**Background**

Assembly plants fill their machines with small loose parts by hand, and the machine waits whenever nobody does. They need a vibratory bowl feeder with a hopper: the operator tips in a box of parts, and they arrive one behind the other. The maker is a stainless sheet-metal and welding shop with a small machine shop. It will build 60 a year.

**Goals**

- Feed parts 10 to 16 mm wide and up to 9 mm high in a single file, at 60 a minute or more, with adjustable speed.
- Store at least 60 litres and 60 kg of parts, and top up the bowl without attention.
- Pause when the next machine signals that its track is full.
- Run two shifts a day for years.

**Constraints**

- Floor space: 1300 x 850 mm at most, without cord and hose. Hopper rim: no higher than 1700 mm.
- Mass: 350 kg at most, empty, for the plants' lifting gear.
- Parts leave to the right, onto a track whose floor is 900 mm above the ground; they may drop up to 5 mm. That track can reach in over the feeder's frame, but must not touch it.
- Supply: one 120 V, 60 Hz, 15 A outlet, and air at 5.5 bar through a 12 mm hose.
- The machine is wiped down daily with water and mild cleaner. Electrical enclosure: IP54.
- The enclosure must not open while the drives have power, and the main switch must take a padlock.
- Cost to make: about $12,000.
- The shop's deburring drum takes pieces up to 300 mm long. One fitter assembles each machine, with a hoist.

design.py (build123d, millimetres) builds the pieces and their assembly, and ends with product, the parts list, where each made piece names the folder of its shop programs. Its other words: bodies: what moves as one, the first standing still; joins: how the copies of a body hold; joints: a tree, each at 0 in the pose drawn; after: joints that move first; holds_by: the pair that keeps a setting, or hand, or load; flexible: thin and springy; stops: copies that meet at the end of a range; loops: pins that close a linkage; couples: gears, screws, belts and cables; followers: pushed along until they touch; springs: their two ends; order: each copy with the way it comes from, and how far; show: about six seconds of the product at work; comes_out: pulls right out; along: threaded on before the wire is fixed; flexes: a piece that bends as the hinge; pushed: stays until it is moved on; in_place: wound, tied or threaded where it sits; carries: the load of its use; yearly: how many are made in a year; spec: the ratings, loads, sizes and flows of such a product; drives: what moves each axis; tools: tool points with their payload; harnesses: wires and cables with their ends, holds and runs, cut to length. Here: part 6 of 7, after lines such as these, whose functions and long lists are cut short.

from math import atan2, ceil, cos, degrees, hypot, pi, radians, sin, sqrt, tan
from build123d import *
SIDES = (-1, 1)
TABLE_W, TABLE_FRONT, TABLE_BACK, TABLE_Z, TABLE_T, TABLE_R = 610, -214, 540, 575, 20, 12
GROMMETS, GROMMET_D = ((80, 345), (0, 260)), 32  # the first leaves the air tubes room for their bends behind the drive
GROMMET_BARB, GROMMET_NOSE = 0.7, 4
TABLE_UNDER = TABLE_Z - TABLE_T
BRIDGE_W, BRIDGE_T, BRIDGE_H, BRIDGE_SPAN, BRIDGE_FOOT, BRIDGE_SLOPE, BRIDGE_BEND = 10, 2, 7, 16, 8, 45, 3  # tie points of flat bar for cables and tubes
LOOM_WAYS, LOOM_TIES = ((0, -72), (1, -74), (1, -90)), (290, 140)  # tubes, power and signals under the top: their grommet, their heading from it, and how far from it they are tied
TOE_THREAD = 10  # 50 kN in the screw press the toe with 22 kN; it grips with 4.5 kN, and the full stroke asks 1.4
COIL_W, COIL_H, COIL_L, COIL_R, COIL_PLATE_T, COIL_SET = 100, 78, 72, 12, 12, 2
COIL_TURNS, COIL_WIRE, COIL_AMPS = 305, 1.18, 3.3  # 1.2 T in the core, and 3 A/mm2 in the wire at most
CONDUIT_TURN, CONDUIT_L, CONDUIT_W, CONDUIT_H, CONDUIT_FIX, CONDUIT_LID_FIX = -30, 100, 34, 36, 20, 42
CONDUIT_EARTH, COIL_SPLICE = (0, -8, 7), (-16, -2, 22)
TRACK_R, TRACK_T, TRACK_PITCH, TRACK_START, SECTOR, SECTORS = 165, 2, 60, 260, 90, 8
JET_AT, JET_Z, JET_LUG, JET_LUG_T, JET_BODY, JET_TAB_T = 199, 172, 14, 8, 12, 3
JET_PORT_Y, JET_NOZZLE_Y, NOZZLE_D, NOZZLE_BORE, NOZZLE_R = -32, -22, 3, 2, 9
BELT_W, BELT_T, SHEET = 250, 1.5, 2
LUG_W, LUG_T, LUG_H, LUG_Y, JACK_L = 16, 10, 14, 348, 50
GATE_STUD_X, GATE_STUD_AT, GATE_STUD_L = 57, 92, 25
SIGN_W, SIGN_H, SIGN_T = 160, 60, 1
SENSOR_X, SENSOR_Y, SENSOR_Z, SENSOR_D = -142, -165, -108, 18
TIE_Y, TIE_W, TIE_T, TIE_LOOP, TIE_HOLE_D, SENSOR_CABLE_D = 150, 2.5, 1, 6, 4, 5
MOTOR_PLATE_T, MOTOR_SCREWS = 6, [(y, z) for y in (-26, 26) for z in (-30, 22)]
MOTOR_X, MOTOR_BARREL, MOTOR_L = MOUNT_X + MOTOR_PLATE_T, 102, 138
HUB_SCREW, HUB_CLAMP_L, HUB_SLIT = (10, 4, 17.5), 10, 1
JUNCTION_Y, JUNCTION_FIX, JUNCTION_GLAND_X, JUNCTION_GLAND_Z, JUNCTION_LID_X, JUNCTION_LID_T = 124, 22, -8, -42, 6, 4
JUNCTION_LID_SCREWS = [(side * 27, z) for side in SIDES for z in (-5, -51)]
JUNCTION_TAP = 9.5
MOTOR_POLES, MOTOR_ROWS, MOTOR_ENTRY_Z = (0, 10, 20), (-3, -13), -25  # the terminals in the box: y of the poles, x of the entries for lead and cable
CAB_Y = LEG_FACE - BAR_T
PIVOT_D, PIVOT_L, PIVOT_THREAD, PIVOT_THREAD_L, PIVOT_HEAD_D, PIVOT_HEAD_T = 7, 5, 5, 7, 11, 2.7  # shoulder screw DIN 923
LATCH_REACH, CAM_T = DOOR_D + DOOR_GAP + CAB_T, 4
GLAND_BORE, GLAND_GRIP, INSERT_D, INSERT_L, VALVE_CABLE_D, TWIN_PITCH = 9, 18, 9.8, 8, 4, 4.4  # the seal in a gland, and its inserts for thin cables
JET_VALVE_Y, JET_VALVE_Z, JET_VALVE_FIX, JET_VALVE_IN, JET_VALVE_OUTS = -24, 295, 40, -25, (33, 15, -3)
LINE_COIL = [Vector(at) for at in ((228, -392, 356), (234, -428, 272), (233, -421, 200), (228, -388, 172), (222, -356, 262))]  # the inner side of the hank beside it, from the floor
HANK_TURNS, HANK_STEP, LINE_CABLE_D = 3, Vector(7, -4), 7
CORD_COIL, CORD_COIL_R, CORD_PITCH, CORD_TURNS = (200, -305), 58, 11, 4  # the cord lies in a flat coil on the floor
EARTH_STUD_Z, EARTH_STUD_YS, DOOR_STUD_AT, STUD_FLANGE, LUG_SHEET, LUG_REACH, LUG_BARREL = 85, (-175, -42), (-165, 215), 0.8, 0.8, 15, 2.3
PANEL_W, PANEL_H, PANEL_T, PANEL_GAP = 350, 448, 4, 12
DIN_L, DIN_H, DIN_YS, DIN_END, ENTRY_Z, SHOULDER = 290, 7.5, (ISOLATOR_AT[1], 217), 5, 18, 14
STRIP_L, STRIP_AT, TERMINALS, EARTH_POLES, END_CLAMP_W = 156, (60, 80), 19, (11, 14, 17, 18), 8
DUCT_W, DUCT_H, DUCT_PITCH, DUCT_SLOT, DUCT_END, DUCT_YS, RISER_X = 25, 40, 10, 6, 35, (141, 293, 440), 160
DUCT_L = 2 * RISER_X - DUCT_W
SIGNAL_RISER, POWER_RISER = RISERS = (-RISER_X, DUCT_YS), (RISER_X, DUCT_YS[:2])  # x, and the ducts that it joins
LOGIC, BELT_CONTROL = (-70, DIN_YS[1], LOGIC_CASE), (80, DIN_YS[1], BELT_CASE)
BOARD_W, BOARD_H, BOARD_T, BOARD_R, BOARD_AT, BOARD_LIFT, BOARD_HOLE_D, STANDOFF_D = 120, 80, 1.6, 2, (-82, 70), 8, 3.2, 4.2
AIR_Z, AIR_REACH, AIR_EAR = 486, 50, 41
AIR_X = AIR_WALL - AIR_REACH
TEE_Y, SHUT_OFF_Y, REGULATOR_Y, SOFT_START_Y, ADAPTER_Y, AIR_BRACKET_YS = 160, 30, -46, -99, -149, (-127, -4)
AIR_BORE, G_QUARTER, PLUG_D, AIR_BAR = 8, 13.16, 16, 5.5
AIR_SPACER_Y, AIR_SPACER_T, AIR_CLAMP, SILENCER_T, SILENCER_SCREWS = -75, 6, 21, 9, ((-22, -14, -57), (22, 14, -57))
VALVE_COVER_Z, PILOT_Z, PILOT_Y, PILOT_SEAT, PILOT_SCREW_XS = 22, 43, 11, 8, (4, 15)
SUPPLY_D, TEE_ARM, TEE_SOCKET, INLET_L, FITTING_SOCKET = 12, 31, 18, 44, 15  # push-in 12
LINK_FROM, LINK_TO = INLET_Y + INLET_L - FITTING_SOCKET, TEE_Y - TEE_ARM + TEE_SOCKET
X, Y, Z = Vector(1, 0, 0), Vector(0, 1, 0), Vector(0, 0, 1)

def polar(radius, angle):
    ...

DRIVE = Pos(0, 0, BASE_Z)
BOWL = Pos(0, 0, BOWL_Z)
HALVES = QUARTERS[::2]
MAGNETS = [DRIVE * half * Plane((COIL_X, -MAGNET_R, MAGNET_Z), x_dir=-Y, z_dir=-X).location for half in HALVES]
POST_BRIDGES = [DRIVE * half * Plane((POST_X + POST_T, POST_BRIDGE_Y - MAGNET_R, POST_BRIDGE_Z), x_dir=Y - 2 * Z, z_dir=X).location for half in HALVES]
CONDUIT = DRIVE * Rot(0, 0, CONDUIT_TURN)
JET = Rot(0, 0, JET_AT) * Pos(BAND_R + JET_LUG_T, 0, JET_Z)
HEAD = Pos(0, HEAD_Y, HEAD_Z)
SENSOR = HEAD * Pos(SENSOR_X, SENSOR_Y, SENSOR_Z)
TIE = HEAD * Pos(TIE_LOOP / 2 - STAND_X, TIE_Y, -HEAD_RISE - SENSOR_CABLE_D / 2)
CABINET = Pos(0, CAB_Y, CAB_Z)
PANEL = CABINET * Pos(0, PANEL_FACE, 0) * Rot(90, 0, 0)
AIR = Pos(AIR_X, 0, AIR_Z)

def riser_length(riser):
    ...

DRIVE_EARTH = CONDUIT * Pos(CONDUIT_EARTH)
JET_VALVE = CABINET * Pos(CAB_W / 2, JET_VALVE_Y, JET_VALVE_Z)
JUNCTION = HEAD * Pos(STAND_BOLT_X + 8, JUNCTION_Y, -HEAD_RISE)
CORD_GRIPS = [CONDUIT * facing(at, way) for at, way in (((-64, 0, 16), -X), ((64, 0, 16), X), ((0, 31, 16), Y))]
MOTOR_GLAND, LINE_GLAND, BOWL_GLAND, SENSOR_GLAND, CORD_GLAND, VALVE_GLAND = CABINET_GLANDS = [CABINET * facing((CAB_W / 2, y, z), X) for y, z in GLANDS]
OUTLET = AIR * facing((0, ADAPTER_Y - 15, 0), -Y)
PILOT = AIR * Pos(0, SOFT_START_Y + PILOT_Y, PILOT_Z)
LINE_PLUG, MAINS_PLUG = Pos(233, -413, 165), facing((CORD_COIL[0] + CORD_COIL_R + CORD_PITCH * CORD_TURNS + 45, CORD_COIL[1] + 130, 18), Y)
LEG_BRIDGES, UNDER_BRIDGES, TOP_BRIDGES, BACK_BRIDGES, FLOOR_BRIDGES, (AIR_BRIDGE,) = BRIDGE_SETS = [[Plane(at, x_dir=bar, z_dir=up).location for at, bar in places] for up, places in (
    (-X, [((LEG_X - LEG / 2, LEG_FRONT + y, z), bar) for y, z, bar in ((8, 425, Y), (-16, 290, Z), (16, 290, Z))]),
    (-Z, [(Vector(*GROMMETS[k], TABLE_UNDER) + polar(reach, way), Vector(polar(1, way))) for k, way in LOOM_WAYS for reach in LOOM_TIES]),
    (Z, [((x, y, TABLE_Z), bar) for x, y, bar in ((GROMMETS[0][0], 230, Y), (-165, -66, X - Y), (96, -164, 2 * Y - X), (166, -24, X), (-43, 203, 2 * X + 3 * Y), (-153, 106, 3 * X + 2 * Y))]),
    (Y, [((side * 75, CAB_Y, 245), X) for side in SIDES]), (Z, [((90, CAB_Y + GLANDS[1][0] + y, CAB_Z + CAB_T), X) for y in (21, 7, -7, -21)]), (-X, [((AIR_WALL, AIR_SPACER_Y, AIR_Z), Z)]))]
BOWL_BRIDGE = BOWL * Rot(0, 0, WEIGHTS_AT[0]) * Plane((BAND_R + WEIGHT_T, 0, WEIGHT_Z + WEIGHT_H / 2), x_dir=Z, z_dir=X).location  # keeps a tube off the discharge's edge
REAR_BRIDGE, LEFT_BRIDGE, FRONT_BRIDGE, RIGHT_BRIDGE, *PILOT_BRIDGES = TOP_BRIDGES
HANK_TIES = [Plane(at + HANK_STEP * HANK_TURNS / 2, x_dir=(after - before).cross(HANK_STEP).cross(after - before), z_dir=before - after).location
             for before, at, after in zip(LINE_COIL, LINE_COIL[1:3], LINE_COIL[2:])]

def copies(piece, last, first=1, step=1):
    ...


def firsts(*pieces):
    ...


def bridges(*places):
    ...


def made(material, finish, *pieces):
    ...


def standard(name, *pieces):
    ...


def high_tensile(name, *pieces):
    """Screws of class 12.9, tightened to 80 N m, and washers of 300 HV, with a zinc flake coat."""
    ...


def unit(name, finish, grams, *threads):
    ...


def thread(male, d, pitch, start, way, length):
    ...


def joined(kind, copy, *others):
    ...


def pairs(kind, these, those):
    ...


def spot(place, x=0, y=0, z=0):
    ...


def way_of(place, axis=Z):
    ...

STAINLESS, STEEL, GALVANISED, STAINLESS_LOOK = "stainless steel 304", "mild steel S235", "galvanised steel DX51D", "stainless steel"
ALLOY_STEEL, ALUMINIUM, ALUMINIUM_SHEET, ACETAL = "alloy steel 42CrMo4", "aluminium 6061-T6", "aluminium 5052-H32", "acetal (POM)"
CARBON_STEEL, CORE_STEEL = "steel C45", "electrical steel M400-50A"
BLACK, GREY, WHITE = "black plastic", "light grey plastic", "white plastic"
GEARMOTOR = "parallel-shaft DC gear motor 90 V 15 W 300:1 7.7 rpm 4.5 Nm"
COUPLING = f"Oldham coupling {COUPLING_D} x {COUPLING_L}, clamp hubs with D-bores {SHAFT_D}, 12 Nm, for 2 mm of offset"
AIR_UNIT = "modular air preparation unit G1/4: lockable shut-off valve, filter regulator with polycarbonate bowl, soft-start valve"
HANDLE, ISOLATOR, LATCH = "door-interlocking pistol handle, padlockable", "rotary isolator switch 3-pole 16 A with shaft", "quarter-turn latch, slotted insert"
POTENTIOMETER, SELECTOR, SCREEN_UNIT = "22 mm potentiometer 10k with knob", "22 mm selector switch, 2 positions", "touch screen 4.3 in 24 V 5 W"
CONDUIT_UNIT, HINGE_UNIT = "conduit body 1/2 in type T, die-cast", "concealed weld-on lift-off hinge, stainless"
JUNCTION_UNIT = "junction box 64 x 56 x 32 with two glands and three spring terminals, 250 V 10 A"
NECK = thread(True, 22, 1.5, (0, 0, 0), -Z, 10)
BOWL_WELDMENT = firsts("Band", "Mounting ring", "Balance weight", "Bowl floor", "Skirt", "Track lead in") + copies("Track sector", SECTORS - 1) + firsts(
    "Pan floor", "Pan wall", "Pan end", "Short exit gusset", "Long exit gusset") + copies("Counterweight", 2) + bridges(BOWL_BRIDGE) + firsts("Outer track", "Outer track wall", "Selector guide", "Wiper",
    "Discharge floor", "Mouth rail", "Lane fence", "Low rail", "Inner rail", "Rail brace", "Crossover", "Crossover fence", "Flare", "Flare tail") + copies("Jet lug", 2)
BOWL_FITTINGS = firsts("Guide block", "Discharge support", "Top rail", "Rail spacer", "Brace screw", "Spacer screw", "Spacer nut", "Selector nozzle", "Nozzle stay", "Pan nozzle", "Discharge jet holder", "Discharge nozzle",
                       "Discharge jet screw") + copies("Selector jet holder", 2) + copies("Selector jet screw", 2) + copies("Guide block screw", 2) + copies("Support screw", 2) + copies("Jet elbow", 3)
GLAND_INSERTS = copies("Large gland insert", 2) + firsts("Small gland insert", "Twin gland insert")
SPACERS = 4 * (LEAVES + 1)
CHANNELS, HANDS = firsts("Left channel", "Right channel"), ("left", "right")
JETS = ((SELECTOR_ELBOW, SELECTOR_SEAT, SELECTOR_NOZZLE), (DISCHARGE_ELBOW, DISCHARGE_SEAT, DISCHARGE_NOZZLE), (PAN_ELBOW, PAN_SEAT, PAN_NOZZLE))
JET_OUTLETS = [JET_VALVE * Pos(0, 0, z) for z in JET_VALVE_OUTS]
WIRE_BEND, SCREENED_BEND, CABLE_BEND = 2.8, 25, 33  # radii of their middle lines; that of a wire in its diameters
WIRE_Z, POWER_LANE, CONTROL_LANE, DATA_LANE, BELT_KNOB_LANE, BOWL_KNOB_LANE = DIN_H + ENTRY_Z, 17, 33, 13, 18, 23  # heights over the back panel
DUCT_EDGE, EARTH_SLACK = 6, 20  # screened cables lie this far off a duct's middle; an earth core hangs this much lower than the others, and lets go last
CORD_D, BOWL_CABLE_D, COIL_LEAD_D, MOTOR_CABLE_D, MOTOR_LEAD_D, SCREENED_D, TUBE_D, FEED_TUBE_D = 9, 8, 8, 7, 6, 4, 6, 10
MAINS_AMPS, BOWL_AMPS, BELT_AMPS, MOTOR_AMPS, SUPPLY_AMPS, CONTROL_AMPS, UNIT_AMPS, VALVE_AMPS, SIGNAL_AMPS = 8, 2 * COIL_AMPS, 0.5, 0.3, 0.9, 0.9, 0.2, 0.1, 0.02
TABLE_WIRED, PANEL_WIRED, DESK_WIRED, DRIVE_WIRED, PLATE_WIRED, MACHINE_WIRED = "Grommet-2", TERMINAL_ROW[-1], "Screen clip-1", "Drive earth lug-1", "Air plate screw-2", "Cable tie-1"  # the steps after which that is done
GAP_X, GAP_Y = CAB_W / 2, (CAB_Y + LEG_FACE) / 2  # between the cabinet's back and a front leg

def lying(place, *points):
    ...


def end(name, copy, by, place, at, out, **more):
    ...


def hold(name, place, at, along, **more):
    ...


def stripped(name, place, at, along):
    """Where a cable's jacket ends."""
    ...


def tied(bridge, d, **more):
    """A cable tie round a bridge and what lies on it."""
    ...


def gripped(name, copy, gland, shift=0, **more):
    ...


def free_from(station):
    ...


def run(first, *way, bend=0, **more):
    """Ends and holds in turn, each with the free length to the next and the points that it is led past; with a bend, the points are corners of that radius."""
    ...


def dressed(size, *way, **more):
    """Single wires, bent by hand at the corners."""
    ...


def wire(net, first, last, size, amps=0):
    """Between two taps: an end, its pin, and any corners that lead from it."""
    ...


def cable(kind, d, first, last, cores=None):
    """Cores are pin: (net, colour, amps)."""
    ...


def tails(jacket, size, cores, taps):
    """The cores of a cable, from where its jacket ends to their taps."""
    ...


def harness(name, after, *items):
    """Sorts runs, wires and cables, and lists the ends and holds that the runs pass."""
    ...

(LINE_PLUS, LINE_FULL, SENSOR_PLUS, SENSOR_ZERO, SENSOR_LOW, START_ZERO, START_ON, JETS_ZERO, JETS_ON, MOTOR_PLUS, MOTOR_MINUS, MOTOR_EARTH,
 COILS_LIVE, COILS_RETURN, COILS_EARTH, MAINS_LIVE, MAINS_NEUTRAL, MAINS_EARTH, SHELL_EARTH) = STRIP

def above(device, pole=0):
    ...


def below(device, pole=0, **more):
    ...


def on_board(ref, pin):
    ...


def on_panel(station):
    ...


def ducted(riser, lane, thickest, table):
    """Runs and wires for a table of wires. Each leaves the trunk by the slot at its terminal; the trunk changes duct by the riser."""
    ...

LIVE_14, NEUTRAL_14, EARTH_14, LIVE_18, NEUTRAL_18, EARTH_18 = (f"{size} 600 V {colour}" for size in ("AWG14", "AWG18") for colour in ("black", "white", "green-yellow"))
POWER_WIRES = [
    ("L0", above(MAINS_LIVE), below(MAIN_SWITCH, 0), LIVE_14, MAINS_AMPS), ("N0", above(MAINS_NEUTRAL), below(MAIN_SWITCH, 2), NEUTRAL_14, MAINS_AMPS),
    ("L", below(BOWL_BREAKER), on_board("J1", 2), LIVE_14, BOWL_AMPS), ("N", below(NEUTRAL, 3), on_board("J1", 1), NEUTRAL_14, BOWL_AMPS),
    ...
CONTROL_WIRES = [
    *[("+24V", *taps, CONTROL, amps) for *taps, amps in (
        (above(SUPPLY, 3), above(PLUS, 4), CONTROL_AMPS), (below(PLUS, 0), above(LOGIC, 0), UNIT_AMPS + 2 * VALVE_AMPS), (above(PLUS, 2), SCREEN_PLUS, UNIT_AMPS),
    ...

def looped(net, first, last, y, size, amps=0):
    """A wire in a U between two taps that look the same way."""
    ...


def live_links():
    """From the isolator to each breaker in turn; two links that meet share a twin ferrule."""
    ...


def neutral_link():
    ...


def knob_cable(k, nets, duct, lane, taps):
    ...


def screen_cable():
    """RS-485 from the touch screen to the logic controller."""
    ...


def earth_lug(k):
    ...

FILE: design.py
def door_strap():
    """Hangs in a loop beside the hinges, and runs up along their axis."""
    return [run(earth_lug(1)[0], *lying(CABINET, (-193, -176, 50), (-175, -182, 42), (-158, -195, 62), (-157, -210, 130)), earth_lug(3)[0]), wire("PE", earth_lug(1), earth_lug(3), "AWG14 flex green-yellow")]


# ---------------------------------------------------------------- cables and tubes round the machine

def mains_cores(live, neutral, amps):
    return {1: (live, "black", amps), 2: (neutral, "white", amps), 3: ("PE", "green-yellow", 0)}


CORD_CORES, BOWL_CORES, MOTOR_CORES = mains_cores("L0", "N0", MAINS_AMPS), mains_cores("OUT", "N", BOWL_AMPS), mains_cores("M+", "M-", MOTOR_AMPS)
COIL_CORES = {1: ("OUT", "black", COIL_AMPS), 2: ("N", "white", COIL_AMPS)}
# M12 and M8 pins to IEC 60947-5-2
SENSOR_CORES, JET_CORES = {1: ("+24V", "brown", VALVE_AMPS), 3: ("GND", "blue", VALVE_AMPS), 4: ("LEVEL", "black", SIGNAL_AMPS)}, {3: ("GND", "blue", VALVE_AMPS), 4: ("JETS", "black", VALVE_AMPS)}
START_CORES, LINE_CORES = {1: ("GND", "black", VALVE_AMPS), 2: ("AIR", "red", VALVE_AMPS)}, {1: ("+24V", "brown", SIGNAL_AMPS), 2: ("FULL", "white", SIGNAL_AMPS)}
SPLICES = hold("splices", CONDUIT, COIL_SPLICE, X, by="splice", row=list(Z), pitch=7, fitted_in_place=True)
TUBES, POWER, SIGNALS = range(len(LOOM_WAYS))


def power_cable(kind, d, size, cores, first, gland, terminals, x, level):
    """Drops from a rear gland at x."""
    _, y, z = on_panel(gland)
    jacket, taps = stripped(f"{gland['name']}_jacket", PANEL, (x, STRIP_AT[1], z), Y), [below(terminal, after=MACHINE_WIRED) for terminal in terminals]
    return [cable(kind, d, first, jacket, cores), run(gland, spot(PANEL, x, y, z), jacket, bend=CABLE_BEND), *tails(jacket, size, cores, taps),
            *[dressed(size, jacket, *lying(PANEL, (x, low, z), (on_panel(station).X, low, WIRE_Z)), station) for (station, _), low in zip(taps, (level, level, level - EARTH_SLACK))]]


def signal_cable(kind, d, size, cores, first, gland, terminals, x, bridge):
    """Drops from a front gland at x, and is tied on the cabinet's floor."""
    tie, taps = tied(FLOOR_BRIDGES[bridge], d, after=MACHINE_WIRED), [below(terminal, after=MACHINE_WIRED) for terminal in terminals]
    (_, high, front), (_, y, z) = on_panel(gland), on_panel(tie)
    jacket = stripped(f"{gland['name']}_jacket", PANEL, (terminals[-1][0] + 12, y, z), X)
    return [cable(kind, d, first, jacket, cores), run(gland, *lying(PANEL, (x, high, front), (x, y, z)), tie, jacket, bend=5 * d), *tails(jacket, size, cores, taps),
            *[dressed(size, jacket, *[spot(PANEL, on_panel(station).X, y, depth) for depth in (z, WIRE_Z)], station) for station, _ in taps]]


def past_the_leg(gland, tie, out, back, z):
    """From a gland out to x = out, through the gap behind the cabinet at the height z to x = back, and up the leg."""
    return run(gland, (out, *gland["at"][1:]), (out, GAP_Y - 11, z), (back, GAP_Y + 8, z), Vector(tie["at"]) - CABLE_BEND * Z, tie, bend=CABLE_BEND)


def under_the_table(loom, d):
    """The ties of a loom, on the leg and under the top."""
    return [tied(bridge, d) for bridge in (LEG_BRIDGES[loom], *UNDER_BRIDGES[2 * loom:2 * loom + 2])]


def up_through(loom, x=0, y=0, dip=32):
    """From the last tie in a dip, and upright through the grommet."""
    k, way = LOOM_WAYS[loom]
    return [Vector(*GROMMETS[k], TABLE_UNDER + z) + (x, y) + polar(reach, way) for reach, z in ((55, -dip), (17, -0.75 * dip), (0, -GROMMET_NOSE), (0, TABLE_T + GROMMET_NOSE))]


def in_junction(name, x):
    return [(end(f"{name}{k}", "Junction terminals-1", "spring", JUNCTION, (x, y, MOTOR_ENTRY_Z), -Z, after=MACHINE_WIRED), 1) for k, y in enumerate(MOTOR_POLES, 1)]


def mains_cord():
    plug, gland = end("plug", "Mains plug-1", "mould", MAINS_PLUG, (0, 0, 0), -Z), gripped("cord", "Gland-5", CORD_GLAND)
    coil = [Vector(*CORD_COIL, CORD_D / 2) + polar(CORD_COIL_R + CORD_PITCH * angle / 360, angle) for angle in range(30, 360 * CORD_TURNS + 1, 30)]
    return [run(gland, (256, -290, 150), (272, -310, 100), (272, -315, 45), *coil, plug),
            *power_cable("3xAWG14 yellow SJTOW cord", CORD_D, "AWG14", CORD_CORES, plug, gland, (MAINS_LIVE, MAINS_NEUTRAL, MAINS_EARTH), 158, 40)]


def coil_lead(k, **more):
    """Arches over its post, is tied to the back of it, and runs to the two insulated butt splices in the conduit body."""
    magnet, half, grip = MAGNETS[k - 1], HALVES[k - 1], 3 - k
    coil, jacket = end("coil", f"Coil potting-{k}", "lead", magnet, (0, COIL_H / 2, 12), Y - 2 * Z), stripped("coil_jacket", CONDUIT * half, (CONDUIT_L / 2, 0, 16), X)
    arch = lying(DRIVE * half, (130, -128, 169), (160, -127, 162), (177, -121, 135), (171, -108, 103))
    tie = hold("coil_tie", POST_BRIDGES[k - 1], (0, 0, BRIDGE_H + COIL_LEAD_D / 2), X, tie=f"Post bridge-{k}")
    foot = lying(DRIVE * half, (162, -82, 52), (151, -68, 32), (127, -60, 20))
    return [run(coil, *arch, tie, *foot, gripped("coil_grip", f"Cord grip-{grip}", CORD_GRIPS[grip - 1]), jacket), dressed("1 mm2", jacket, {**SPLICES, **more}),
            cable("2x1 rubber cable", COIL_LEAD_D, coil, jacket, COIL_CORES), *tails(jacket, "1 mm2", COIL_CORES, [(SPLICES, 1), (SPLICES, 2)])]


def power_loom():
    ties = under_the_table(POWER, BOWL_CABLE_D + MOTOR_CABLE_D)
    bowl, motor = gripped("bowl", "Gland-3", BOWL_GLAND, after=MACHINE_WIRED), gripped("motor", "Large gland insert-1", MOTOR_GLAND, after=MACHINE_WIRED)
    feed, box, taps = stripped("feed", CONDUIT, (0, 22, 16), Y), stripped("box", JUNCTION, (JUNCTION_GLAND_X, 0, -55), Z), in_junction("XM", MOTOR_ROWS[1])
    lug = end("base", "Conduit body-1", "ring M4", DRIVE_EARTH, (LUG_REACH, 0, LUG_BARREL), X, drawn="Drive earth lug-1", fitted_in_place=True)
    return [past_the_leg(bowl, ties[0], 262, 168, 195), past_the_leg(motor, ties[0], 262, 172, 212), run(ties[0], (176, -162, 360), (148, -140, 440), (110, -90, 512), *ties[1:], cover="ties"),
            run(ties[-1], *up_through(POWER, 6, -5), (15, 232, 650), (40, 170, 668), (48, 100, 664), gripped("feed_grip", "Cord grip-3", CORD_GRIPS[2]), feed),
            dressed("1.5 mm2", feed, *lying(CONDUIT, (0, 18, 16), (0, *COIL_SPLICE[1:])), SPLICES), *tails(feed, "1.5 mm2", BOWL_CORES, [(SPLICES, 1), (SPLICES, 2), (lug, 1)]),
            dressed("1.5 mm2", feed, *lying(CONDUIT, (0, 10, 16), (32, 10, 10), (32, CONDUIT_EARTH[1], CONDUIT_EARTH[2] + LUG_BARREL)), lug), *coil_lead(1),
            run(ties[-1], *up_through(POWER, 5, 7), (35, 278, 645), (120, 302, 750), (156, 298, 890), hold("box_gland", JUNCTION, (JUNCTION_GLAND_X, 0, -65), Z, by="Junction box-1", after=MACHINE_WIRED), box),
            *[dressed("0.75 mm2", box, free_from(box) + 5 * Z, free_from(station) - 4 * Z, station) for station, _ in taps], *tails(box, "0.75 mm2", MOTOR_CORES, taps),
            *power_cable("3x1.5 rubber cable", BOWL_CABLE_D, "1.5 mm2", BOWL_CORES, feed, bowl, (COILS_LIVE, COILS_RETURN, COILS_EARTH), 146, 34),
            *power_cable("3x0.75 rubber cable", MOTOR_CABLE_D, "0.75 mm2", MOTOR_CORES, box, motor, (MOTOR_PLUS, MOTOR_MINUS, MOTOR_EARTH), 135, 28)]

def motor_lead():
    motor = end("motor", "Gearmotor-1", "lead", HEAD, (MOTOR_X + MOTOR_BARREL + 10, 0, -16.5), -X - 2 * Z)
    box, taps = stripped("box", JUNCTION, (JUNCTION_GLAND_X, -27, JUNCTION_GLAND_Z), Y), in_junction("XL", MOTOR_ROWS[0])
    return [run(motor, *lying(HEAD, (300, 12, -64), (215, 28, -78), (165, 42, -83)), hold("gland", JUNCTION, (JUNCTION_GLAND_X, -38, JUNCTION_GLAND_Z), Y, by="Junction box-1"), box),
            *[dressed("0.5 mm2", box, spot(JUNCTION, JUNCTION_GLAND_X, -23, JUNCTION_GLAND_Z), spot(JUNCTION, MOTOR_ROWS[0], y, JUNCTION_GLAND_Z), station) for y, (station, _) in zip(MOTOR_POLES, taps)],
            cable("3x0.5 cable", MOTOR_LEAD_D, motor, box, MOTOR_CORES), *tails(box, "0.5 mm2", MOTOR_CORES, taps)]


def signal_loom():
    """The solenoid's cable is tied on the table before the drive is set over it, clear of its feet."""
    ties, (behind, beside) = under_the_table(SIGNALS, SENSOR_CABLE_D + VALVE_CABLE_D), [tied(bridge, VALVE_CABLE_D) for bridge in PILOT_BRIDGES]
    level, start = gripped("level", "Small gland insert-1", SENSOR_GLAND, after=MACHINE_WIRED), gripped("start", "Twin gland insert-1", VALVE_GLAND, TWIN_PITCH / 2, after=MACHINE_WIRED)
    sensor = end("sensor", "Level sensor-1", "M12 4", SENSOR, (0, 26, 54), Y, drawn="Sensor plug-1", after=MACHINE_WIRED)
    pilot = end("pilot", "Pilot solenoid-1", "mould", PILOT, (-36, 6, 5), -2 * X - Z, after=MACHINE_WIRED)  # the cable's moulded connector is drawn with the solenoid
    return [past_the_leg(level, ties[0], 272, 170, 175), past_the_leg(start, ties[0], 258, 170, 170), run(ties[0], (165, -132, 360), (90, -120, 440), (22, -85, 515), *ties[1:], cover="ties"),
            run(ties[-1], *up_through(SIGNALS, -6, 5, 16), (-55, 290, 740), (-110, 314, 916), (-156, 328, 1075), hold("channel", TIE, (0, 0, 0), Y, by="Cable tie-1", after=MACHINE_WIRED), (-160, 222, 1091), (-150, 92, 1086), sensor),
            run(ties[-1], *up_through(SIGNALS, -7, -5, 28), (-13, 250, 600), (-26, 230, 598), behind, (-90, 152, 584), beside, (-250, 20, 582), (-303, -55, 578), (-310, -72, 545),
                tied(AIR_BRIDGE, VALVE_CABLE_D, after=PLATE_WIRED), *[(AIR_X + x, AIR_SPACER_Y, AIR_Z + z) for x, z in ((25, -26), (0, -35), (-32, -22), (-53, 15))], pilot),
            *signal_cable("3x0.34 PUR cable", SENSOR_CABLE_D, "0.34 mm2", SENSOR_CORES, sensor, level, (SENSOR_PLUS, SENSOR_ZERO, SENSOR_LOW), 158, 2),
            *signal_cable("2x0.25 PUR cable", VALVE_CABLE_D, "0.25 mm2", START_CORES, pilot, start, (START_ZERO, START_ON), 170, 1)]


def jet_cable():
    valve, gland = end("valve", "Jet valve-1", "M8 3", JET_VALVE, (11, -30, -46), -Z), gripped("jets", "Twin gland insert-1", VALVE_GLAND, -TWIN_PITCH / 2)
    x, y, _ = valve["at"]
    return [run(gland, (248, *gland["at"][1:]), (248, y, 188), (x, y, 205), valve, bend=5 * VALVE_CABLE_D),
            *signal_cable("2x0.25 PUR cable", VALVE_CABLE_D, "0.25 mm2", JET_CORES, valve, gland, (JETS_ZERO, JETS_ON), 170, 0)]


def line_cable():
    """To the next machine; it hangs on its hook in a hank, and its tail is tied with the turns."""
    plug, gland = end("plug", "Line plug-1", "mould", LINE_PLUG, (0, 0, 0), Z), gripped("line", "Large gland insert-2", LINE_GLAND)
    way = [(252, -328, 254), (262, -350, 300)]
    for k in range(HANK_TURNS, -1, -1):
        top, _, _, bottom, back = (at + HANK_STEP * k for at in LINE_COIL)
        ties = [hold(f"turn{k}{'ab'[n]}", tie, ((k - HANK_TURNS / 2) * HANK_STEP.length, 0, 0), Z, by=f"Hank tie-{n + 1}") for n, tie in enumerate(HANK_TIES)]
        way += [top + (0, 26, -14), top, top + (0, -26, -14), *ties, *([bottom, bottom + (0, 28, 25), back] if k else [plug])]
    return [run(gland, *way), *signal_cable("2x0.75 grey cable", LINE_CABLE_D, "0.75 mm2", LINE_CORES, plug, gland, (LINE_PLUS, LINE_FULL), 146, 3)]


def supply_hose():
    """Hangs in a loop from the tee, and goes on to the works' air."""
    tee, far = end("tee", "Supply tee-1", "fitting", AIR, (0, TEE_Y, TEE_SOCKET - TEE_ARM), -Z), {"name": "far", "by": "open", "at": [AIR_X - 14, 175, 200], "out": [0, -0.15, 1]}
    loop = [(AIR_X - 1.5 * k, *at) for k, at in enumerate(((156, 330), (150, 150), (125, 60), (52, 35), (-25, 102), (-60, 235), (-35, 315), (52, 345), (140, 290)))]
    return [run(tee, *loop, far), cable(f"yellow PU hose {SUPPLY_D}x{AIR_BORE}", SUPPLY_D, far, tee)]


def feed_tube():
    outlet, valve = end("outlet", "Outlet fitting-1", "fitting", OUTLET, (0, 0, 17 - FITTING_SOCKET), Z), end("valve", "Jet valve-1", "fitting", JET_VALVE, (20, 0, JET_VALVE_IN), X)
    ties = [tied(bridge, FEED_TUBE_D) for bridge in BACK_BRIDGES]
    z = ties[0]["at"][2]
    return [run(outlet, (-332, -228, 458), (-295, -241, 397), (-250, -215, 305), (-GAP_X, GAP_Y, 260), *ties, (GAP_X, GAP_Y, z), (250, -200, z), (278, -213, 275), (250, -223, 306), valve),
            cable(f"white PU hose {FEED_TUBE_D}x6.5", FEED_TUBE_D, outlet, valve)]


def jet_tubes():
    """Tied on the table before the drive is set over them; from its edge they rise free, so that they don't damp the bowl."""
    d, x = 2.15 * TUBE_D, GROMMETS[0][0]
    ties = [*under_the_table(TUBES, d), tied(REAR_BRIDGE, d)]
    # The selector's tube loops behind its nozzle
    ways = [[(x - 15, 120, 580), (10, -15, 580), (-70, -80, 580), tied(LEFT_BRIDGE, TUBE_D), (-235, 0, 582), (-300, 15, 640), (-322, -25, 761), (-305, -75, 882), (-268, -92, 962),
             hold("holder", BOWL * JET, (4, JET_NOZZLE_Y + 5, -(JET_BODY + TUBE_D) / 2), (-6, -7, 0), tie="Selector jet holder-1", after=MACHINE_WIRED),
             *lying(BOWL * JET, (-5, -40, -4), (4, -72, 2), (32, -78, -14), (38, -54, -28))],
            [(x - 12, 120, 580), (55, -40, 580), tied(FRONT_BRIDGE, TUBE_D), (124, -215, 586), (152, -242, 640), (136, -232, 734), (116, -214, 830), tied(BOWL_BRIDGE, TUBE_D), (98, -208, 962), (66, -216, 985), (36, -223, 980)],
            [(x + 8, 120, 580), (100, 5, 580), tied(RIGHT_BRIDGE, TUBE_D), (224, -28, 586), (252, -28, 640), (236, -28, 758), (229, -28, 830)]]
    items = [run(ties[0], (188, -80, 445), (188, -15, 515), *ties[1:3], *up_through(TUBES), (x, 312, 620), (x, 270, 603), ties[3], cover="ties")]
    for k, (outlet, (elbow, *_), way) in enumerate(zip(JET_OUTLETS, JETS, ways)):
        valve, jet = (end(f"{name}{k + 1}", copy, "fitting", place, at, X, after=MACHINE_WIRED) for name, copy, place, at in (
            ("valve", "Jet valve-1", outlet, (34, 0, 0)), ("jet", f"Jet elbow-{k + 1}", elbow, (18.5, 0, 11))))
        (leg, _, z), out = Vector(ties[0]["at"]) + (k - 1) * (TUBE_D + 1) * Z, 266 + 10 * k
        items += [run(valve, (out, *valve["at"][1:]), (out, CAB_Y, z), (leg, GAP_Y, z), ties[0], bend=28), run(ties[3], *way, jet), cable(f"clear PU hose {TUBE_D}x4", TUBE_D, valve, jet)]
    return items


HARNESSES = [
    harness("Jet tubes", TABLE_WIRED, *jet_tubes()),
    harness("Signal loom", TABLE_WIRED, *signal_loom()),
    harness("Power loom", DRIVE_WIRED, *power_loom()),
    harness("Rear coil lead", DRIVE_WIRED, *coil_lead(2, mates="Power loom.splices", along=list(way_of(CONDUIT, -X)))),
    harness("Panel power", PANEL_WIRED, *ducted(POWER_RISER, POWER_LANE, "AWG14", POWER_WIRES)),
    harness("Live links", PANEL_WIRED, *live_links()),
    harness("Neutral link", PANEL_WIRED, *neutral_link()),
    harness("Panel control", PANEL_WIRED, *ducted(SIGNAL_RISER, CONTROL_LANE, "AWG20", CONTROL_WIRES), *knob_cable(1, ("+5V", "KNOB", "GND"), 0, BOWL_KNOB_LANE, [on_board("J3", pin) for pin in (3, 4, 5)])),
    harness("Belt knob", DESK_WIRED, *knob_cable(2, ("BELT_REF", "BELT_SET", "BELT_LOW"), 1, BELT_KNOB_LANE, [above(BELT_CONTROL, pole) for pole in range(3)])),
    harness("Screen link", DESK_WIRED, *screen_cable()),
    harness("Shell earth", "Earth lug-2", *looped("PE", below(SHELL_EARTH), earth_lug(2), 40, EARTH_14)),
    harness("Motor lead", MACHINE_WIRED, *motor_lead()),
    harness("Jet valve cable", MACHINE_WIRED, *jet_cable()),
    harness("Line cable", MACHINE_WIRED, *line_cable()),
    harness("Mains cord", MACHINE_WIRED, *mains_cord()),
    harness("Supply hose", MACHINE_WIRED, *supply_hose()),
    harness("Feed tube", MACHINE_WIRED, *feed_tube()),
    harness("Door strap", "Stay screw-1", *door_strap()),
]

product = {
    "name": "Vibratory bowl feeder with belt hopper",
    "yearly": 60,
    "pieces": {
        **made(STAINLESS, STAINLESS_LOOK, "Table top", "Front leg", "Rear leg", "Left rail", "Right rail", "End rail", "Foot plate", "Cabinet bar", "Air plate", "Leg pad", "Rail pad",
               "Band", "Mounting ring", "Bowl floor", "Track lead in", "Track sector", "Skirt", "Crossover", "Crossover fence", "Flare", "Flare tail", "Outer track", "Outer track wall",
               "Selector guide", "Wiper", "Pan floor", "Pan wall", "Pan end", "Counterweight", "Balance weight", "Discharge floor", "Mouth rail", "Lane fence", "Low rail", "Inner rail", "Top rail", "Rail brace", "Rail spacer",
               "Short exit gusset", "Long exit gusset", "Jet lug", "Selector jet holder", "Selector nozzle", "Nozzle stay", "Pan nozzle", "Discharge jet holder", "Discharge nozzle",
               "Stand side", "Stand back", "Left channel", "Right channel", "Lug", "Slider bed", "Side guide", "Drive roller", "Tail roller", "Tail axle", "Tail cover",
               "Motor mount", "Motor plate", "Motor strap", "Bin front", "Bin side", "Left trough wall", "Right trough wall", "Trough back", "Trough angle", "Gate", "Chute",
               "Sensor bracket", "Cabinet shell", "Cabinet top", "Cabinet bottom", "Door", "Stay bracket", "Stay rail", "Door stay", "Stay pad"),
        **made(STEEL, "nickel", "Base", "Spring block", "Gusset", "Coil post", "Post rib", "Post bridge", "Cross arm", "Armature plate"),
        **made(CARBON_STEEL, "nickel", "Upper clamp bar", "Lower clamp bar"),
        **made(ALLOY_STEEL, "nickel", "Toe clamp"),
        **made(STEEL, "zinc steel", "Foot tab", "Foot cap", "Leaf spacer"),
        **made(STEEL, "black paint", "Coil plate"),
        **made("spring steel", "steel", "Leaf spring"),
        **made("rubber NR", "black rubber", "Foot pad"),
        **made(CORE_STEEL, "black paint", "Magnet core"),
        **made(CORE_STEEL, "#8f4e28 paint", "Armature"),
        **made("PA12", WHITE, "Bobbin"),
        **made("copper winding", "copper", "Winding"),
        **made("cast epoxy", BLACK, "Coil potting"),
        **made(ACETAL, WHITE, "Guide block", "Discharge support"),
        **made(ALUMINIUM, "black anodised aluminium", "Bearing housing", "Floating housing", "Take up block"),
        **made(ALUMINIUM_SHEET, "aluminium", "Rating plate", "Dial"),
        **made(GALVANISED, "zinc steel", "Back panel"),
        **made("foam", "black rubber", "Door gasket"),
        **made("FR4", "green plastic", "Controller board"),
        **made(STAINLESS, STAINLESS_LOOK, "Tie bridge", "Cable hook"),
        **high_tensile("ISO4762 M10x60", "Lower pack bolt"),
        **high_tensile("ISO4762 M10x55", "Upper pack bolt"),
        **high_tensile("ISO7089 M10", "Lower pack washer", "Upper pack washer"),
        **high_tensile(f"ISO4762 M{TOE_THREAD}x30", "Toe screw"),
        # All other screws on drive and bowl, the set screws and the stay's screws go in with medium thread locker
        **standard("ISO4762 M8x30", "Pull screw"),
        **standard("ISO4762 M8x25", "Bar screw", "Push screw", "Air plate screw"),
        **standard("ISO4762 M8x16", "Stand screw"),
        **standard("ISO4762 M8x12", "Cabinet screw"),
        **standard("ISO4762 M6x16", "Foot screw"),
        **standard("ISO4762 M6x12", "Air bracket screw", "Cam screw", "Foot cap screw"),
        **standard("ISO4762 M5x16", "Motor screw", "Discharge jet screw"),
        **standard("ISO4762 M5x10", "Conduit screw", "Selector jet screw"),
        **standard("ISO4762 M4x30", "Support screw"),
        **standard("ISO4762 M4x16", "Silencer screw"),
        **standard("ISO4762 M4x12", "Coupling screw"),
        **standard("ISO4762 M4x8", "Jet valve screw"),
        **standard("ISO4762 M3x16", "Pilot screw"),
        **standard("ISO7380 M6x12", "Cover screw"),
        **standard("ISO7380 M5x10", "Bracket screw"),
        **standard("ISO7380 M4x30", "Spacer screw"),
        **standard("ISO7380 M4x12", "Junction screw"),
        **standard("ISO7380 M4x10", "Conduit cover screw"),
        **standard("ISO7380 M4x6", "Brace screw", "Panel screw", "Drive earth screw"),
        **standard("ISO7380 M3x12", "Junction lid screw"),
        **standard("ISO7380 M3x8", "Board screw", "Triac screw"),
        **standard("ISO10642 M4x16", "Guide block screw"),
        **standard(f"ISO4017 M6x{JACK_L}", "Jack screw"),
        **standard("ISO4017 M6x20", "Ledge bolt", "Chute screw"),
        **standard("ISO4017 M6x16", "Channel bolt", "Mount bolt"),
        **standard("ISO4026 M5x8", "Axle set screw"),
        **standard("ISO4032 M6", "Channel nut", "Ledge nut", "Mount nut", "Jack nut", "Chute nut", "Panel nut", "Earth nut"),
        **standard("ISO4032 M5", "Bracket nut"),
        **standard("ISO10511 M4", "Spacer nut"),
        **standard("ISO4032 M3", "Triac nut"),
        **standard("DIN315 M6", "Wing nut"),
        **standard("ISO7089 M8", "Bar washer"),
        **standard("ISO7089 M6", "Foot washer", "Gate washer", "Chute washer", "Cam washer"),
        **standard("STUD M6x25", "Panel stud"),
        **standard(f"STANDOFF M3x{PANEL_T + BOARD_LIFT}", "Board standoff"),
        **standard("RIVET 3x2.5", "Rivet"),
        **standard("BEARING 6801", "Head bearing outer", "Head bearing inner"),
        **standard("BEARING 6901", "Tail bearing outer", "Tail bearing inner"),
        "Housing screw": {"bought": "ISO4762 M3x10", "finish": "blackened steel"},
        "Snap ring": {**unit("snap ring for bores SB 21 x 1, stainless", STAINLESS_LOOK, 0.8), "material": "stainless spring steel 301", "flexible": True},
        "Circlip": {**unit("internal circlip DIN 472 24 x 1.2, stainless", STAINLESS_LOOK, 1.3), "material": "stainless spring steel 301", "flexible": True},
        **{piece + part: {"bought": f"bonded seal M{d}, stainless with an NBR lip", "material": material, "finish": finish}
           for piece, d in (("Cabinet washer", 8), ("Jet valve washer", 4)) for part, material, finish in (("", STAINLESS, STAINLESS_LOOK), (" seal", "rubber NBR", "black rubber"))},
        "Gland": {"bought": "GLAND M16", "finish": BLACK},
        **{piece: {**unit(f"sealing insert for gland M16, {holes}", "black rubber", 0.5), "material": "rubber NBR"}
           for piece, holes in (("Large gland insert", f"1 x {LINE_CABLE_D}"), ("Small gland insert", f"1 x {SENSOR_CABLE_D}"), ("Twin gland insert", f"2 x {VALVE_CABLE_D}"))},
        "Cord grip": {"bought": "GLAND M16", "finish": BLACK},
        "Gland nut": unit("gland lock nut M16 x 1.5", BLACK, 2, thread(False, 16, 1.5, (0, 0, 0), Z, 5)),
        "Grommet": {**unit("snap bushing 32 x 20", BLACK, 7), "material": "PA6"},
        "Conduit body": unit(CONDUIT_UNIT, "#8d93a0 paint", 170, *[thread(False, 4, 0.7, (side * CONDUIT_LID_FIX, 0, CONDUIT_H), -Z, 9) for side in SIDES],
                             *[thread(False, 16, 1.5, (side * 64, 0, 16), -side * X, 12) for side in SIDES], thread(False, 16, 1.5, (0, 31, 16), -Y, 12), thread(False, 4, 0.7, CONDUIT_EARTH, -Z, 6.5)),
        "Conduit cover": unit("conduit body cover 1/2 in with gasket", "aluminium", 30),
        "Jet elbow": unit("push-in elbow M5 to 6 mm tube", WHITE, 4, thread(True, 5, 0.8, (0, 0, 0), -Z, 4)),
        # The belt is stretched 0.3% as fitted, and changed at its lace with only the tail cover off; the lace isn't drawn
        "Belt": {**unit("conveyor belt, polyurethane on polyester, 250 x 872 x 1.5, with a flush spiral lace", WHITE, 380), "material": "rubber PU"},
        "Gearmotor": unit(GEARMOTOR, "aluminium", 1250, *[thread(False, 5, 0.8, (0, y, z), X, 12) for y, z in MOTOR_SCREWS]),
        "Gearmotor shaft": unit(GEARMOTOR, "steel", 40),
        "Coupling hub": {**unit(COUPLING, "aluminium", 30, thread(False, 4, 0.7, (HUB_SCREW[0], -HUB_SLIT / 2, HUB_SCREW[2]), -Y, 10)), "material": ALUMINIUM},
        "Coupling disc": {**unit(COUPLING, BLACK, 11), "material": ACETAL},
        "Junction box": unit(JUNCTION_UNIT, GREY, 70, *[thread(False, 4, 0.7, (0, side * JUNCTION_FIX, 0), -Z, JUNCTION_TAP) for side in SIDES],
                             *[thread(False, 3, 0.5, (JUNCTION_LID_X, y, z), -X, 9) for y, z in JUNCTION_LID_SCREWS]),
        "Junction lid": unit("junction box lid 62 x 54 with gasket", GREY, 16),
        "Junction terminals": unit(JUNCTION_UNIT, "orange plastic", 8),
        "Drive earth lug": unit("crimp ring terminal M4, 1.5 mm2", "tin", 1),
        "Earth lug": unit("crimp ring terminal M6, 1.5 to 2.5 mm2", "tin", 1),
        "Earth stud": {**unit("flanged earthing weld stud M6 x 12, stainless", STAINLESS_LOOK, 3, thread(True, 6, 1, (0, 0, STUD_FLANGE), Z, 12 - STUD_FLANGE)), "material": STAINLESS},
        "Gate stud": {**unit("weld stud M6 x 25, stainless", STAINLESS_LOOK, 5, thread(True, 6, 1, (0, 0, SHEET), Z, GATE_STUD_L - SHEET)), "material": STAINLESS},
        "Box sign": {**unit(f"self-adhesive sign {SIGN_W} x {SIGN_H}, printed: at most 7 kg a box", "yellow plastic", 13), "material": "PVC"},
        "Level sensor": unit("ultrasonic level sensor M18 24 V 1 W", "nickel", 45, thread(True, SENSOR_D, 1, (0, 0, -24), Z, 36), thread(True, 12, 1, (0, 0, 34), Z, 8)),
        "Sensor nut": unit("sensor lock nut M18 x 1", "nickel", 7, thread(False, SENSOR_D, 1, (0, 0, 0), Z, 4)),
        "Sensor plug": unit("right-angle cord plug M12, 4 poles", "dark grey plastic", 15, thread(False, 12, 1, (0, 0, 0), Z, 8)),
        "Cable tie": {**unit("cable tie 2.5 x 100, cut to length", WHITE, 0.2), "material": "PA6", "flexible": True},
        "Hank tie": {**unit("cable tie 2.5 x 100, black, cut to length", BLACK, 0.2), "material": "PA6", "flexible": True},
        "Hinge pin leaf": {**unit(HINGE_UNIT, STAINLESS_LOOK, 17), "material": STAINLESS},
        "Hinge door leaf": {**unit(HINGE_UNIT, STAINLESS_LOOK, 13), "material": STAINLESS},
        "Stay screw": {**unit(f"slotted shoulder screw DIN 923 M{PIVOT_THREAD} x {PIVOT_L}, brass", "brass", 5, thread(True, PIVOT_THREAD, 0.8, (0, 0, 0), -Z, PIVOT_THREAD_L)), "material": "brass C360"},
        "Stay washer": {**unit("nylon washer DIN 125 M7", WHITE, 0.2), "material": "PA6"},
        "Latch housing": unit(LATCH, "chrome", 40, NECK),
        "Latch insert": unit(LATCH, "chrome", 30, thread(False, 6, 1, (0, 0, -LATCH_REACH - CAM_T), Z, 14)),
        "Latch cam": unit("flat latch cam 40 long, square hole 8", "zinc steel", 20),
        "Isolator bezel": unit(HANDLE, BLACK, 45, NECK),
        "Isolator handle": unit(HANDLE, BLACK, 60),
        "Isolator hasp": unit(HANDLE, "red plastic", 8),
        "Ring nut": unit("ring nut M22 x 1.5", BLACK, 2, thread(False, 22, 1.5, (0, 0, 0), Z, 5)),
        "Door ring nut": unit("ring nut M22 x 1.5, steel", "zinc steel", 9, thread(False, 22, 1.5, (0, 0, 0), Z, 5)),
        "Potentiometer": unit(POTENTIOMETER, BLACK, 30, NECK),
        "Speed knob": unit(POTENTIOMETER, BLACK, 7),
        "Selector switch": unit(SELECTOR, BLACK, 30, NECK),
        "Selector knob": unit(SELECTOR, BLACK, 7),
        "Blanking plug": unit("22 mm blanking plug, stainless", STAINLESS_LOOK, 35, NECK),
        "Touch screen": unit(SCREEN_UNIT, BLACK, 230),
        "Screen glass": unit(SCREEN_UNIT, "#9a9ea6 plastic", 25),
        "Screen clip": unit("panel mounting clip with screw", "zinc steel", 7),
        "Panel spacer": unit("spacer sleeve 12 x 6.6 x 12", "zinc steel", 7),
        "DIN rail": unit(f"DIN rail 35 x 7.5, {DIN_L} long", "zinc steel", 100),
        "Terminal rail": unit(f"DIN rail 35 x 7.5, {STRIP_L} long", "zinc steel", 55),
        **{piece: {**unit(f"{name} {DUCT_W} x {DUCT_H}, {length} long", "grey plastic", round(length * grams)), "material": "PVC", "flexible": True}
           for duct, cover, length in (("Wire duct", "Duct cover", DUCT_L), ("Signal riser", "Signal riser cover", riser_length(SIGNAL_RISER)), ("Power riser", "Power riser cover", riser_length(POWER_RISER)))
           for piece, name, grams in ((duct, "slotted wiring duct", 0.1), (cover, "cover for duct", 0.04))},
        "Isolator switch": unit(ISOLATOR, GREY, 110),
        "Isolator shaft": unit(ISOLATOR, "zinc steel", 50),
        "Bowl breaker": unit("miniature circuit breaker, 1 pole, 120 V 10 A", WHITE, 120),
        "Breaker": unit("miniature circuit breaker, 1 pole, 120 V 2 A", WHITE, 120),
        "Distribution block": unit("distribution terminal block, 10 ways, 24 A", "blue plastic", 45),
        "Power supply": unit("DIN rail power supply 120 V to 24 V 60 W", "blue plastic", 330),
        "Relay": unit("relay with socket, coil 24 V, contact 10 A", "orange plastic", 60),
        "Logic controller": unit("compact PLC 24 V 5 W, 8 inputs, 6 outputs", "dark grey plastic", 280),
        "Belt controller": unit("DC motor speed controller 120 V to 90 V 1 A, isolated inputs, DIN rail", "aluminium", 300),
        "Terminal": unit("feed-through terminal block 4 mm2, screw clamps", "grey plastic", 9),
        "Earth terminal": unit("earth terminal block 4 mm2, screw clamps", "green plastic", 14),
        "End clamp": unit("end clamp for DIN rail 35", "grey plastic", 8),
        "Terminal cover": unit("press-in screw cover for two terminal blocks, with lightning symbol, levered out with a screwdriver", "yellow plastic", 0.5),
        "Isolator cover": unit("press-in screw cover for isolator, 3 poles, with lightning symbol, levered out with a screwdriver", "yellow plastic", 1.3),
        "Triac": unit("triac BTA16-600B, insulated TO-220, 16 A 600 V", BLACK, 2),
        "Heat sink": unit("finned heat sink 42 x 25 x 50.8 with solder pins, 5.3 K/W", "black anodised aluminium", 42),
        "Line plug": unit("moulded round multi-pole signal plug", "grey plastic", 40),
        "Mains plug": unit("moulded mains plug NEMA 5-15P 125 V 15 A", "yellow plastic", 70),
        "Air bracket": unit(AIR_UNIT, "aluminium", 90),
        "Air spacer": unit(AIR_UNIT, "aluminium", 25),
        "Shut off valve": unit(AIR_UNIT, "#dcdad6 paint", 160, thread(False, G_QUARTER, 1.337, (0, 27, 0), -Y, 12.5)),
        "Shut off knob": unit(AIR_UNIT, "#c0202a plastic", 30),

        "Filter regulator": unit(AIR_UNIT, "#dcdad6 paint", 330),
        "Regulator knob": unit(AIR_UNIT, GREY, 20),
        "Filter bowl": unit(AIR_UNIT, "clear", 30),
        "Filter element": unit(AIR_UNIT, "dark grey plastic", 10),
        "Soft start valve": unit(AIR_UNIT, "#dcdad6 paint", 300, *[thread(False, 4, 0.7, at, Z, 10) for at in SILENCER_SCREWS]),
        "Soft start cover": unit(AIR_UNIT, "light grey paint", 70, *[thread(False, 3, 0.5, (x, PILOT_Y, PILOT_Z), -Z, 10) for x in PILOT_SCREW_XS]),
        "Pilot solenoid": unit("pilot solenoid valve 24 V 2 W", GREY, 30),
        "Exhaust silencer": unit("exhaust cover with silencer", BLACK, 35),
        "Outlet adapter": unit(AIR_UNIT, "white paint", 60, thread(False, G_QUARTER, 1.337, (0, -15, 0), Y, 12.5)),
        "Outlet fitting": unit("push-in fitting G1/4 to 10 mm tube", "brass", 22, thread(True, G_QUARTER, 1.337, (0, 0, 0), -Z, 9)),
        "Inlet fitting": unit("long push-in fitting G1/4 to 12 mm tube", "nickel", 45, thread(True, G_QUARTER, 1.337, (0, 0, 0), -Z, 9)),
        "Link tube": {**unit(f"nylon air tube {SUPPLY_D} x {AIR_BORE}, {LINK_TO - LINK_FROM} long", "clear", 4), "material": "PA12"},
        "Supply tee": unit("push-in union tee 12 mm", BLACK, 30),
        "Tee plug": unit("push-in blanking plug 12 mm", BLACK, 4),
        "Jet valve": unit("solenoid valve 24 V 2 W with three flow controls", "aluminium", 190, *[thread(False, 4, 0.7, (0, 0, side * JET_VALVE_FIX), X, 9) for side in SIDES]),
    },
    "bodies": {
        "frame": ["Table top-1"],
        "bowl": ["Cross arm-1", *copies("Armature plate", 2), *copies("Armature", 2), *copies("Leaf spacer", 2 * SPACERS, SPACERS + 1), *copies("Upper clamp bar", 4),
                 *copies("Upper pack washer", 8), *copies("Upper pack bolt", 8), *copies("Toe clamp", 4), *copies("Toe screw", 4), *BOWL_WELDMENT, *BOWL_FITTINGS],
        "drive roller": [*firsts("Drive roller", "Coupling disc", "Gearmotor shaft"), *copies("Coupling hub", 2), *copies("Coupling screw", 2), *copies("Head bearing inner", 2)],
        "tail axle": ["Tail axle-1", *copies("Tail bearing inner", 2), *copies("Take up block", 2), *copies("Axle set screw", 2)],
        "tail roller": ["Tail roller-1", *copies("Tail bearing outer", 2), *copies("Circlip", 2)],
        "left jack screw": ["Jack screw-1"], "right jack screw": ["Jack screw-2"],
        "gate": ["Gate-1"], "left wing nut": ["Wing nut-1"], "right wing nut": ["Wing nut-2"],
        "door": [*firsts("Door", "Door gasket", "Rating plate", "Latch housing", "Isolator bezel"), *copies("Rivet", 2), *copies("Hinge door leaf", 2), *copies("Door ring nut", 2),
                 "Earth stud-3", "Earth lug-3", "Earth nut-3", "Stay rail-1"],
        "door stay": ["Door stay-1", "Stay pad-2", "Stay washer-2", "Stay screw-2"],
        "latch": firsts("Latch insert", "Latch cam", "Cam washer", "Cam screw"), "handle": firsts("Isolator handle", "Isolator hasp"), "isolator shaft": ["Isolator shaft-1"],
        "bowl knob": ["Speed knob-1"], "belt knob": ["Speed knob-2"], "bowl selector": ["Selector knob-1"], "belt selector": ["Selector knob-2"],
        "shut off knob": ["Shut off knob-1"], "regulator knob": ["Regulator knob-1"],
    },
    "joins": [
        # All welds are TIG, but for the gun-welded earth studs and the spot welds of the trough angles, the stand's back and the stay rail
        *joined("weld", "Table top-1", *firsts("Left rail", "Right rail"), *copies("End rail", 2)),
        *joined("weld", "Left rail-1", "Front leg-1", "Rear leg-1"), *joined("weld", "Right rail-1", "Front leg-2", "Rear leg-2"),
        *joined("weld", "End rail-1", *copies("Front leg", 2)), *joined("weld", "End rail-2", *copies("Rear leg", 2)),
        *pairs("weld", copies("Foot plate", 4), copies("Front leg", 2) + copies("Rear leg", 2)),
        *joined("weld", "Front leg-1", *copies("Leg pad", 2)), *joined("weld", "Front leg-2", *copies("Leg pad", 4, 3)), ["Left rail-1", "Rail pad-1", "weld"],
        *[[bridge, carrier, "weld"] for places, carrier in zip(BRIDGE_SETS, ("Front leg-2", *firsts("Table top", "Table top", "Cabinet shell", "Cabinet bottom", "Air plate"))) for bridge in bridges(*places)],
        [*bridges(BOWL_BRIDGE), "Counterweight-1", "weld"], ["Cable hook-1", "Cabinet shell-1", "weld"],
        *pairs("press", GLAND_INSERTS, [f"Gland-{CABINET_GLANDS.index(gland) + 1}" for gland in (MOTOR_GLAND, LINE_GLAND, SENSOR_GLAND, VALVE_GLAND)]),
        *[[bushing, "Table top-1", "snap"] for bushing in copies("Grommet", 2)],
        *pairs("glue", copies("Foot pad", 4), copies("Foot tab", 4)), *pairs("glue", copies("Foot pad", 4), copies("Foot cap", 4)),
        *joined("weld", "Base-1", *copies("Spring block", 4), *copies("Gusset", 8), *copies("Coil post", 2), *copies("Post rib", 2)), *pairs("weld", copies("Post rib", 2), copies("Coil post", 2)),
        *pairs("weld", copies("Post bridge", 2), copies("Coil post", 2)),
        *pairs("weld", copies("Spring block", 4), copies("Gusset", 8, 1, 2)), *pairs("weld", copies("Spring block", 4), copies("Gusset", 8, 2, 2)),
        *joined("weld", "Cross arm-1", *copies("Armature plate", 2)), *pairs("weld", copies("Armature", 2), copies("Armature plate", 2)),
        *pairs("weld", copies("Magnet core", 2), copies("Coil plate", 2)), *pairs("glue", copies("Winding", 2), copies("Bobbin", 2)),
        *[join for piece in ("Magnet core", "Winding", "Coil plate") for join in pairs("glue", copies("Coil potting", 2), copies(piece, 2))],
        *joined("weld", "Band-1", *copies("Track sector", SECTORS - 1), *firsts("Mounting ring", "Bowl floor", "Track lead in", "Crossover", "Flare", "Outer track", "Pan floor", "Pan end",
                                                                                "Short exit gusset", "Long exit gusset", "Discharge floor", "Rail brace", "Jet lug"), *copies("Counterweight", 2)),
        *joined("weld", "Outer track-1", *firsts("Outer track wall", "Selector guide", "Wiper", "Flare tail", "Crossover")),
        *joined("weld", "Discharge floor-1", *firsts("Outer track", "Mouth rail", "Lane fence", "Low rail", "Inner rail", "Short exit gusset", "Long exit gusset")),
        # Seams that the parts run over are dressed flush
        ["Track lead in-1", "Bowl floor-1", "weld"], *joined("weld", "Crossover fence-1", "Crossover-1", "Band-1"), ["Selector guide-1", "Band-1", "weld"], ["Mouth rail-1", "Low rail-1", "weld"],
        *joined("weld", "Pan floor-1", "Pan wall-1", "Pan end-1"), *joined("weld", "Flare-1", "Crossover-1", "Flare tail-1"), ["Skirt-1", "Bowl floor-1", "weld"],
        *pairs("weld", ["Track lead in-1", *copies("Track sector", SECTORS - 1)], [*copies("Track sector", SECTORS - 1), "Crossover-1"]),
        ["Balance weight-1", "Mounting ring-1", "weld"], ["Jet lug-2", "Pan end-1", "weld"],
        *joined("solder", "Nozzle stay-1", "Selector nozzle-1", "Band-1"),
        *pairs("solder", firsts("Selector nozzle", "Pan nozzle", "Discharge nozzle"), copies("Selector jet holder", 2) + ["Discharge jet holder-1"]),  # these and the stay are silver brazed by torch
        *joined("weld", "Stand back-1", *copies("Stand side", 2)), *joined("weld", CHANNELS[0], *copies("Lug", 2)), *joined("weld", CHANNELS[1], *copies("Lug", 4, 3)),
        ["Head bearing outer-2", "Bearing housing-1", "press"], ["Snap ring-1", "Bearing housing-1", "snap"], *joined("press", "Drive roller-1", *copies("Head bearing inner", 2)),
        *pairs("clamp", copies("Coupling hub", 2), firsts("Drive roller", "Gearmotor shaft")),
        *joined("press", "Tail roller-1", *copies("Tail bearing outer", 2)), *joined("press", "Tail axle-1", *copies("Tail bearing inner", 2)),
        *[[clip, "Tail roller-1", "snap"] for clip in copies("Circlip", 2)],
        *joined("weld", "Motor plate-1", "Motor mount-1", "Motor strap-1"), ["Cable tie-1", CHANNELS[0], "tie"],
        *joined("weld", "Left trough wall-1", "Trough back-1", "Trough angle-1", "Bin side-3"), *joined("weld", "Right trough wall-1", "Trough back-1", "Trough angle-2", "Bin side-1"),
        *joined("weld", "Bin side-2", "Trough back-1", "Bin side-1", "Bin side-3"), *joined("weld", "Bin front-1", "Bin side-1", "Bin side-3", *copies("Gate stud", 2)),
        *pairs("glue", copies("Box sign", 3), copies("Bin side", 3)),
        # Panel studs and standoffs are self-clinching; their ribbed heads aren't drawn
        *joined("weld", "Cabinet shell-1", "Cabinet top-1", "Cabinet bottom-1", *copies("Hinge pin leaf", 2)), *joined("press", "Cabinet shell-1", *copies("Panel stud", 4)),
        *joined("weld", "Door-1", *copies("Hinge door leaf", 2)), ["Door gasket-1", "Door-1", "glue"], *joined("clamp", "Touch screen-1", *copies("Screen clip", 2)),
        *joined("glue", "Cabinet top-1", *copies("Dial", 2)),  # bedded in sealant, so that no water runs under them to the holes
        *joined("weld", "Cabinet shell-1", *copies("Earth stud", 2)), *joined("weld", "Door-1", "Earth stud-3", "Stay rail-1"),
        *joined("weld", "Stay bracket-1", "Stay pad-1", "Cabinet bottom-1"), ["Door stay-1", "Stay pad-2", "weld"],
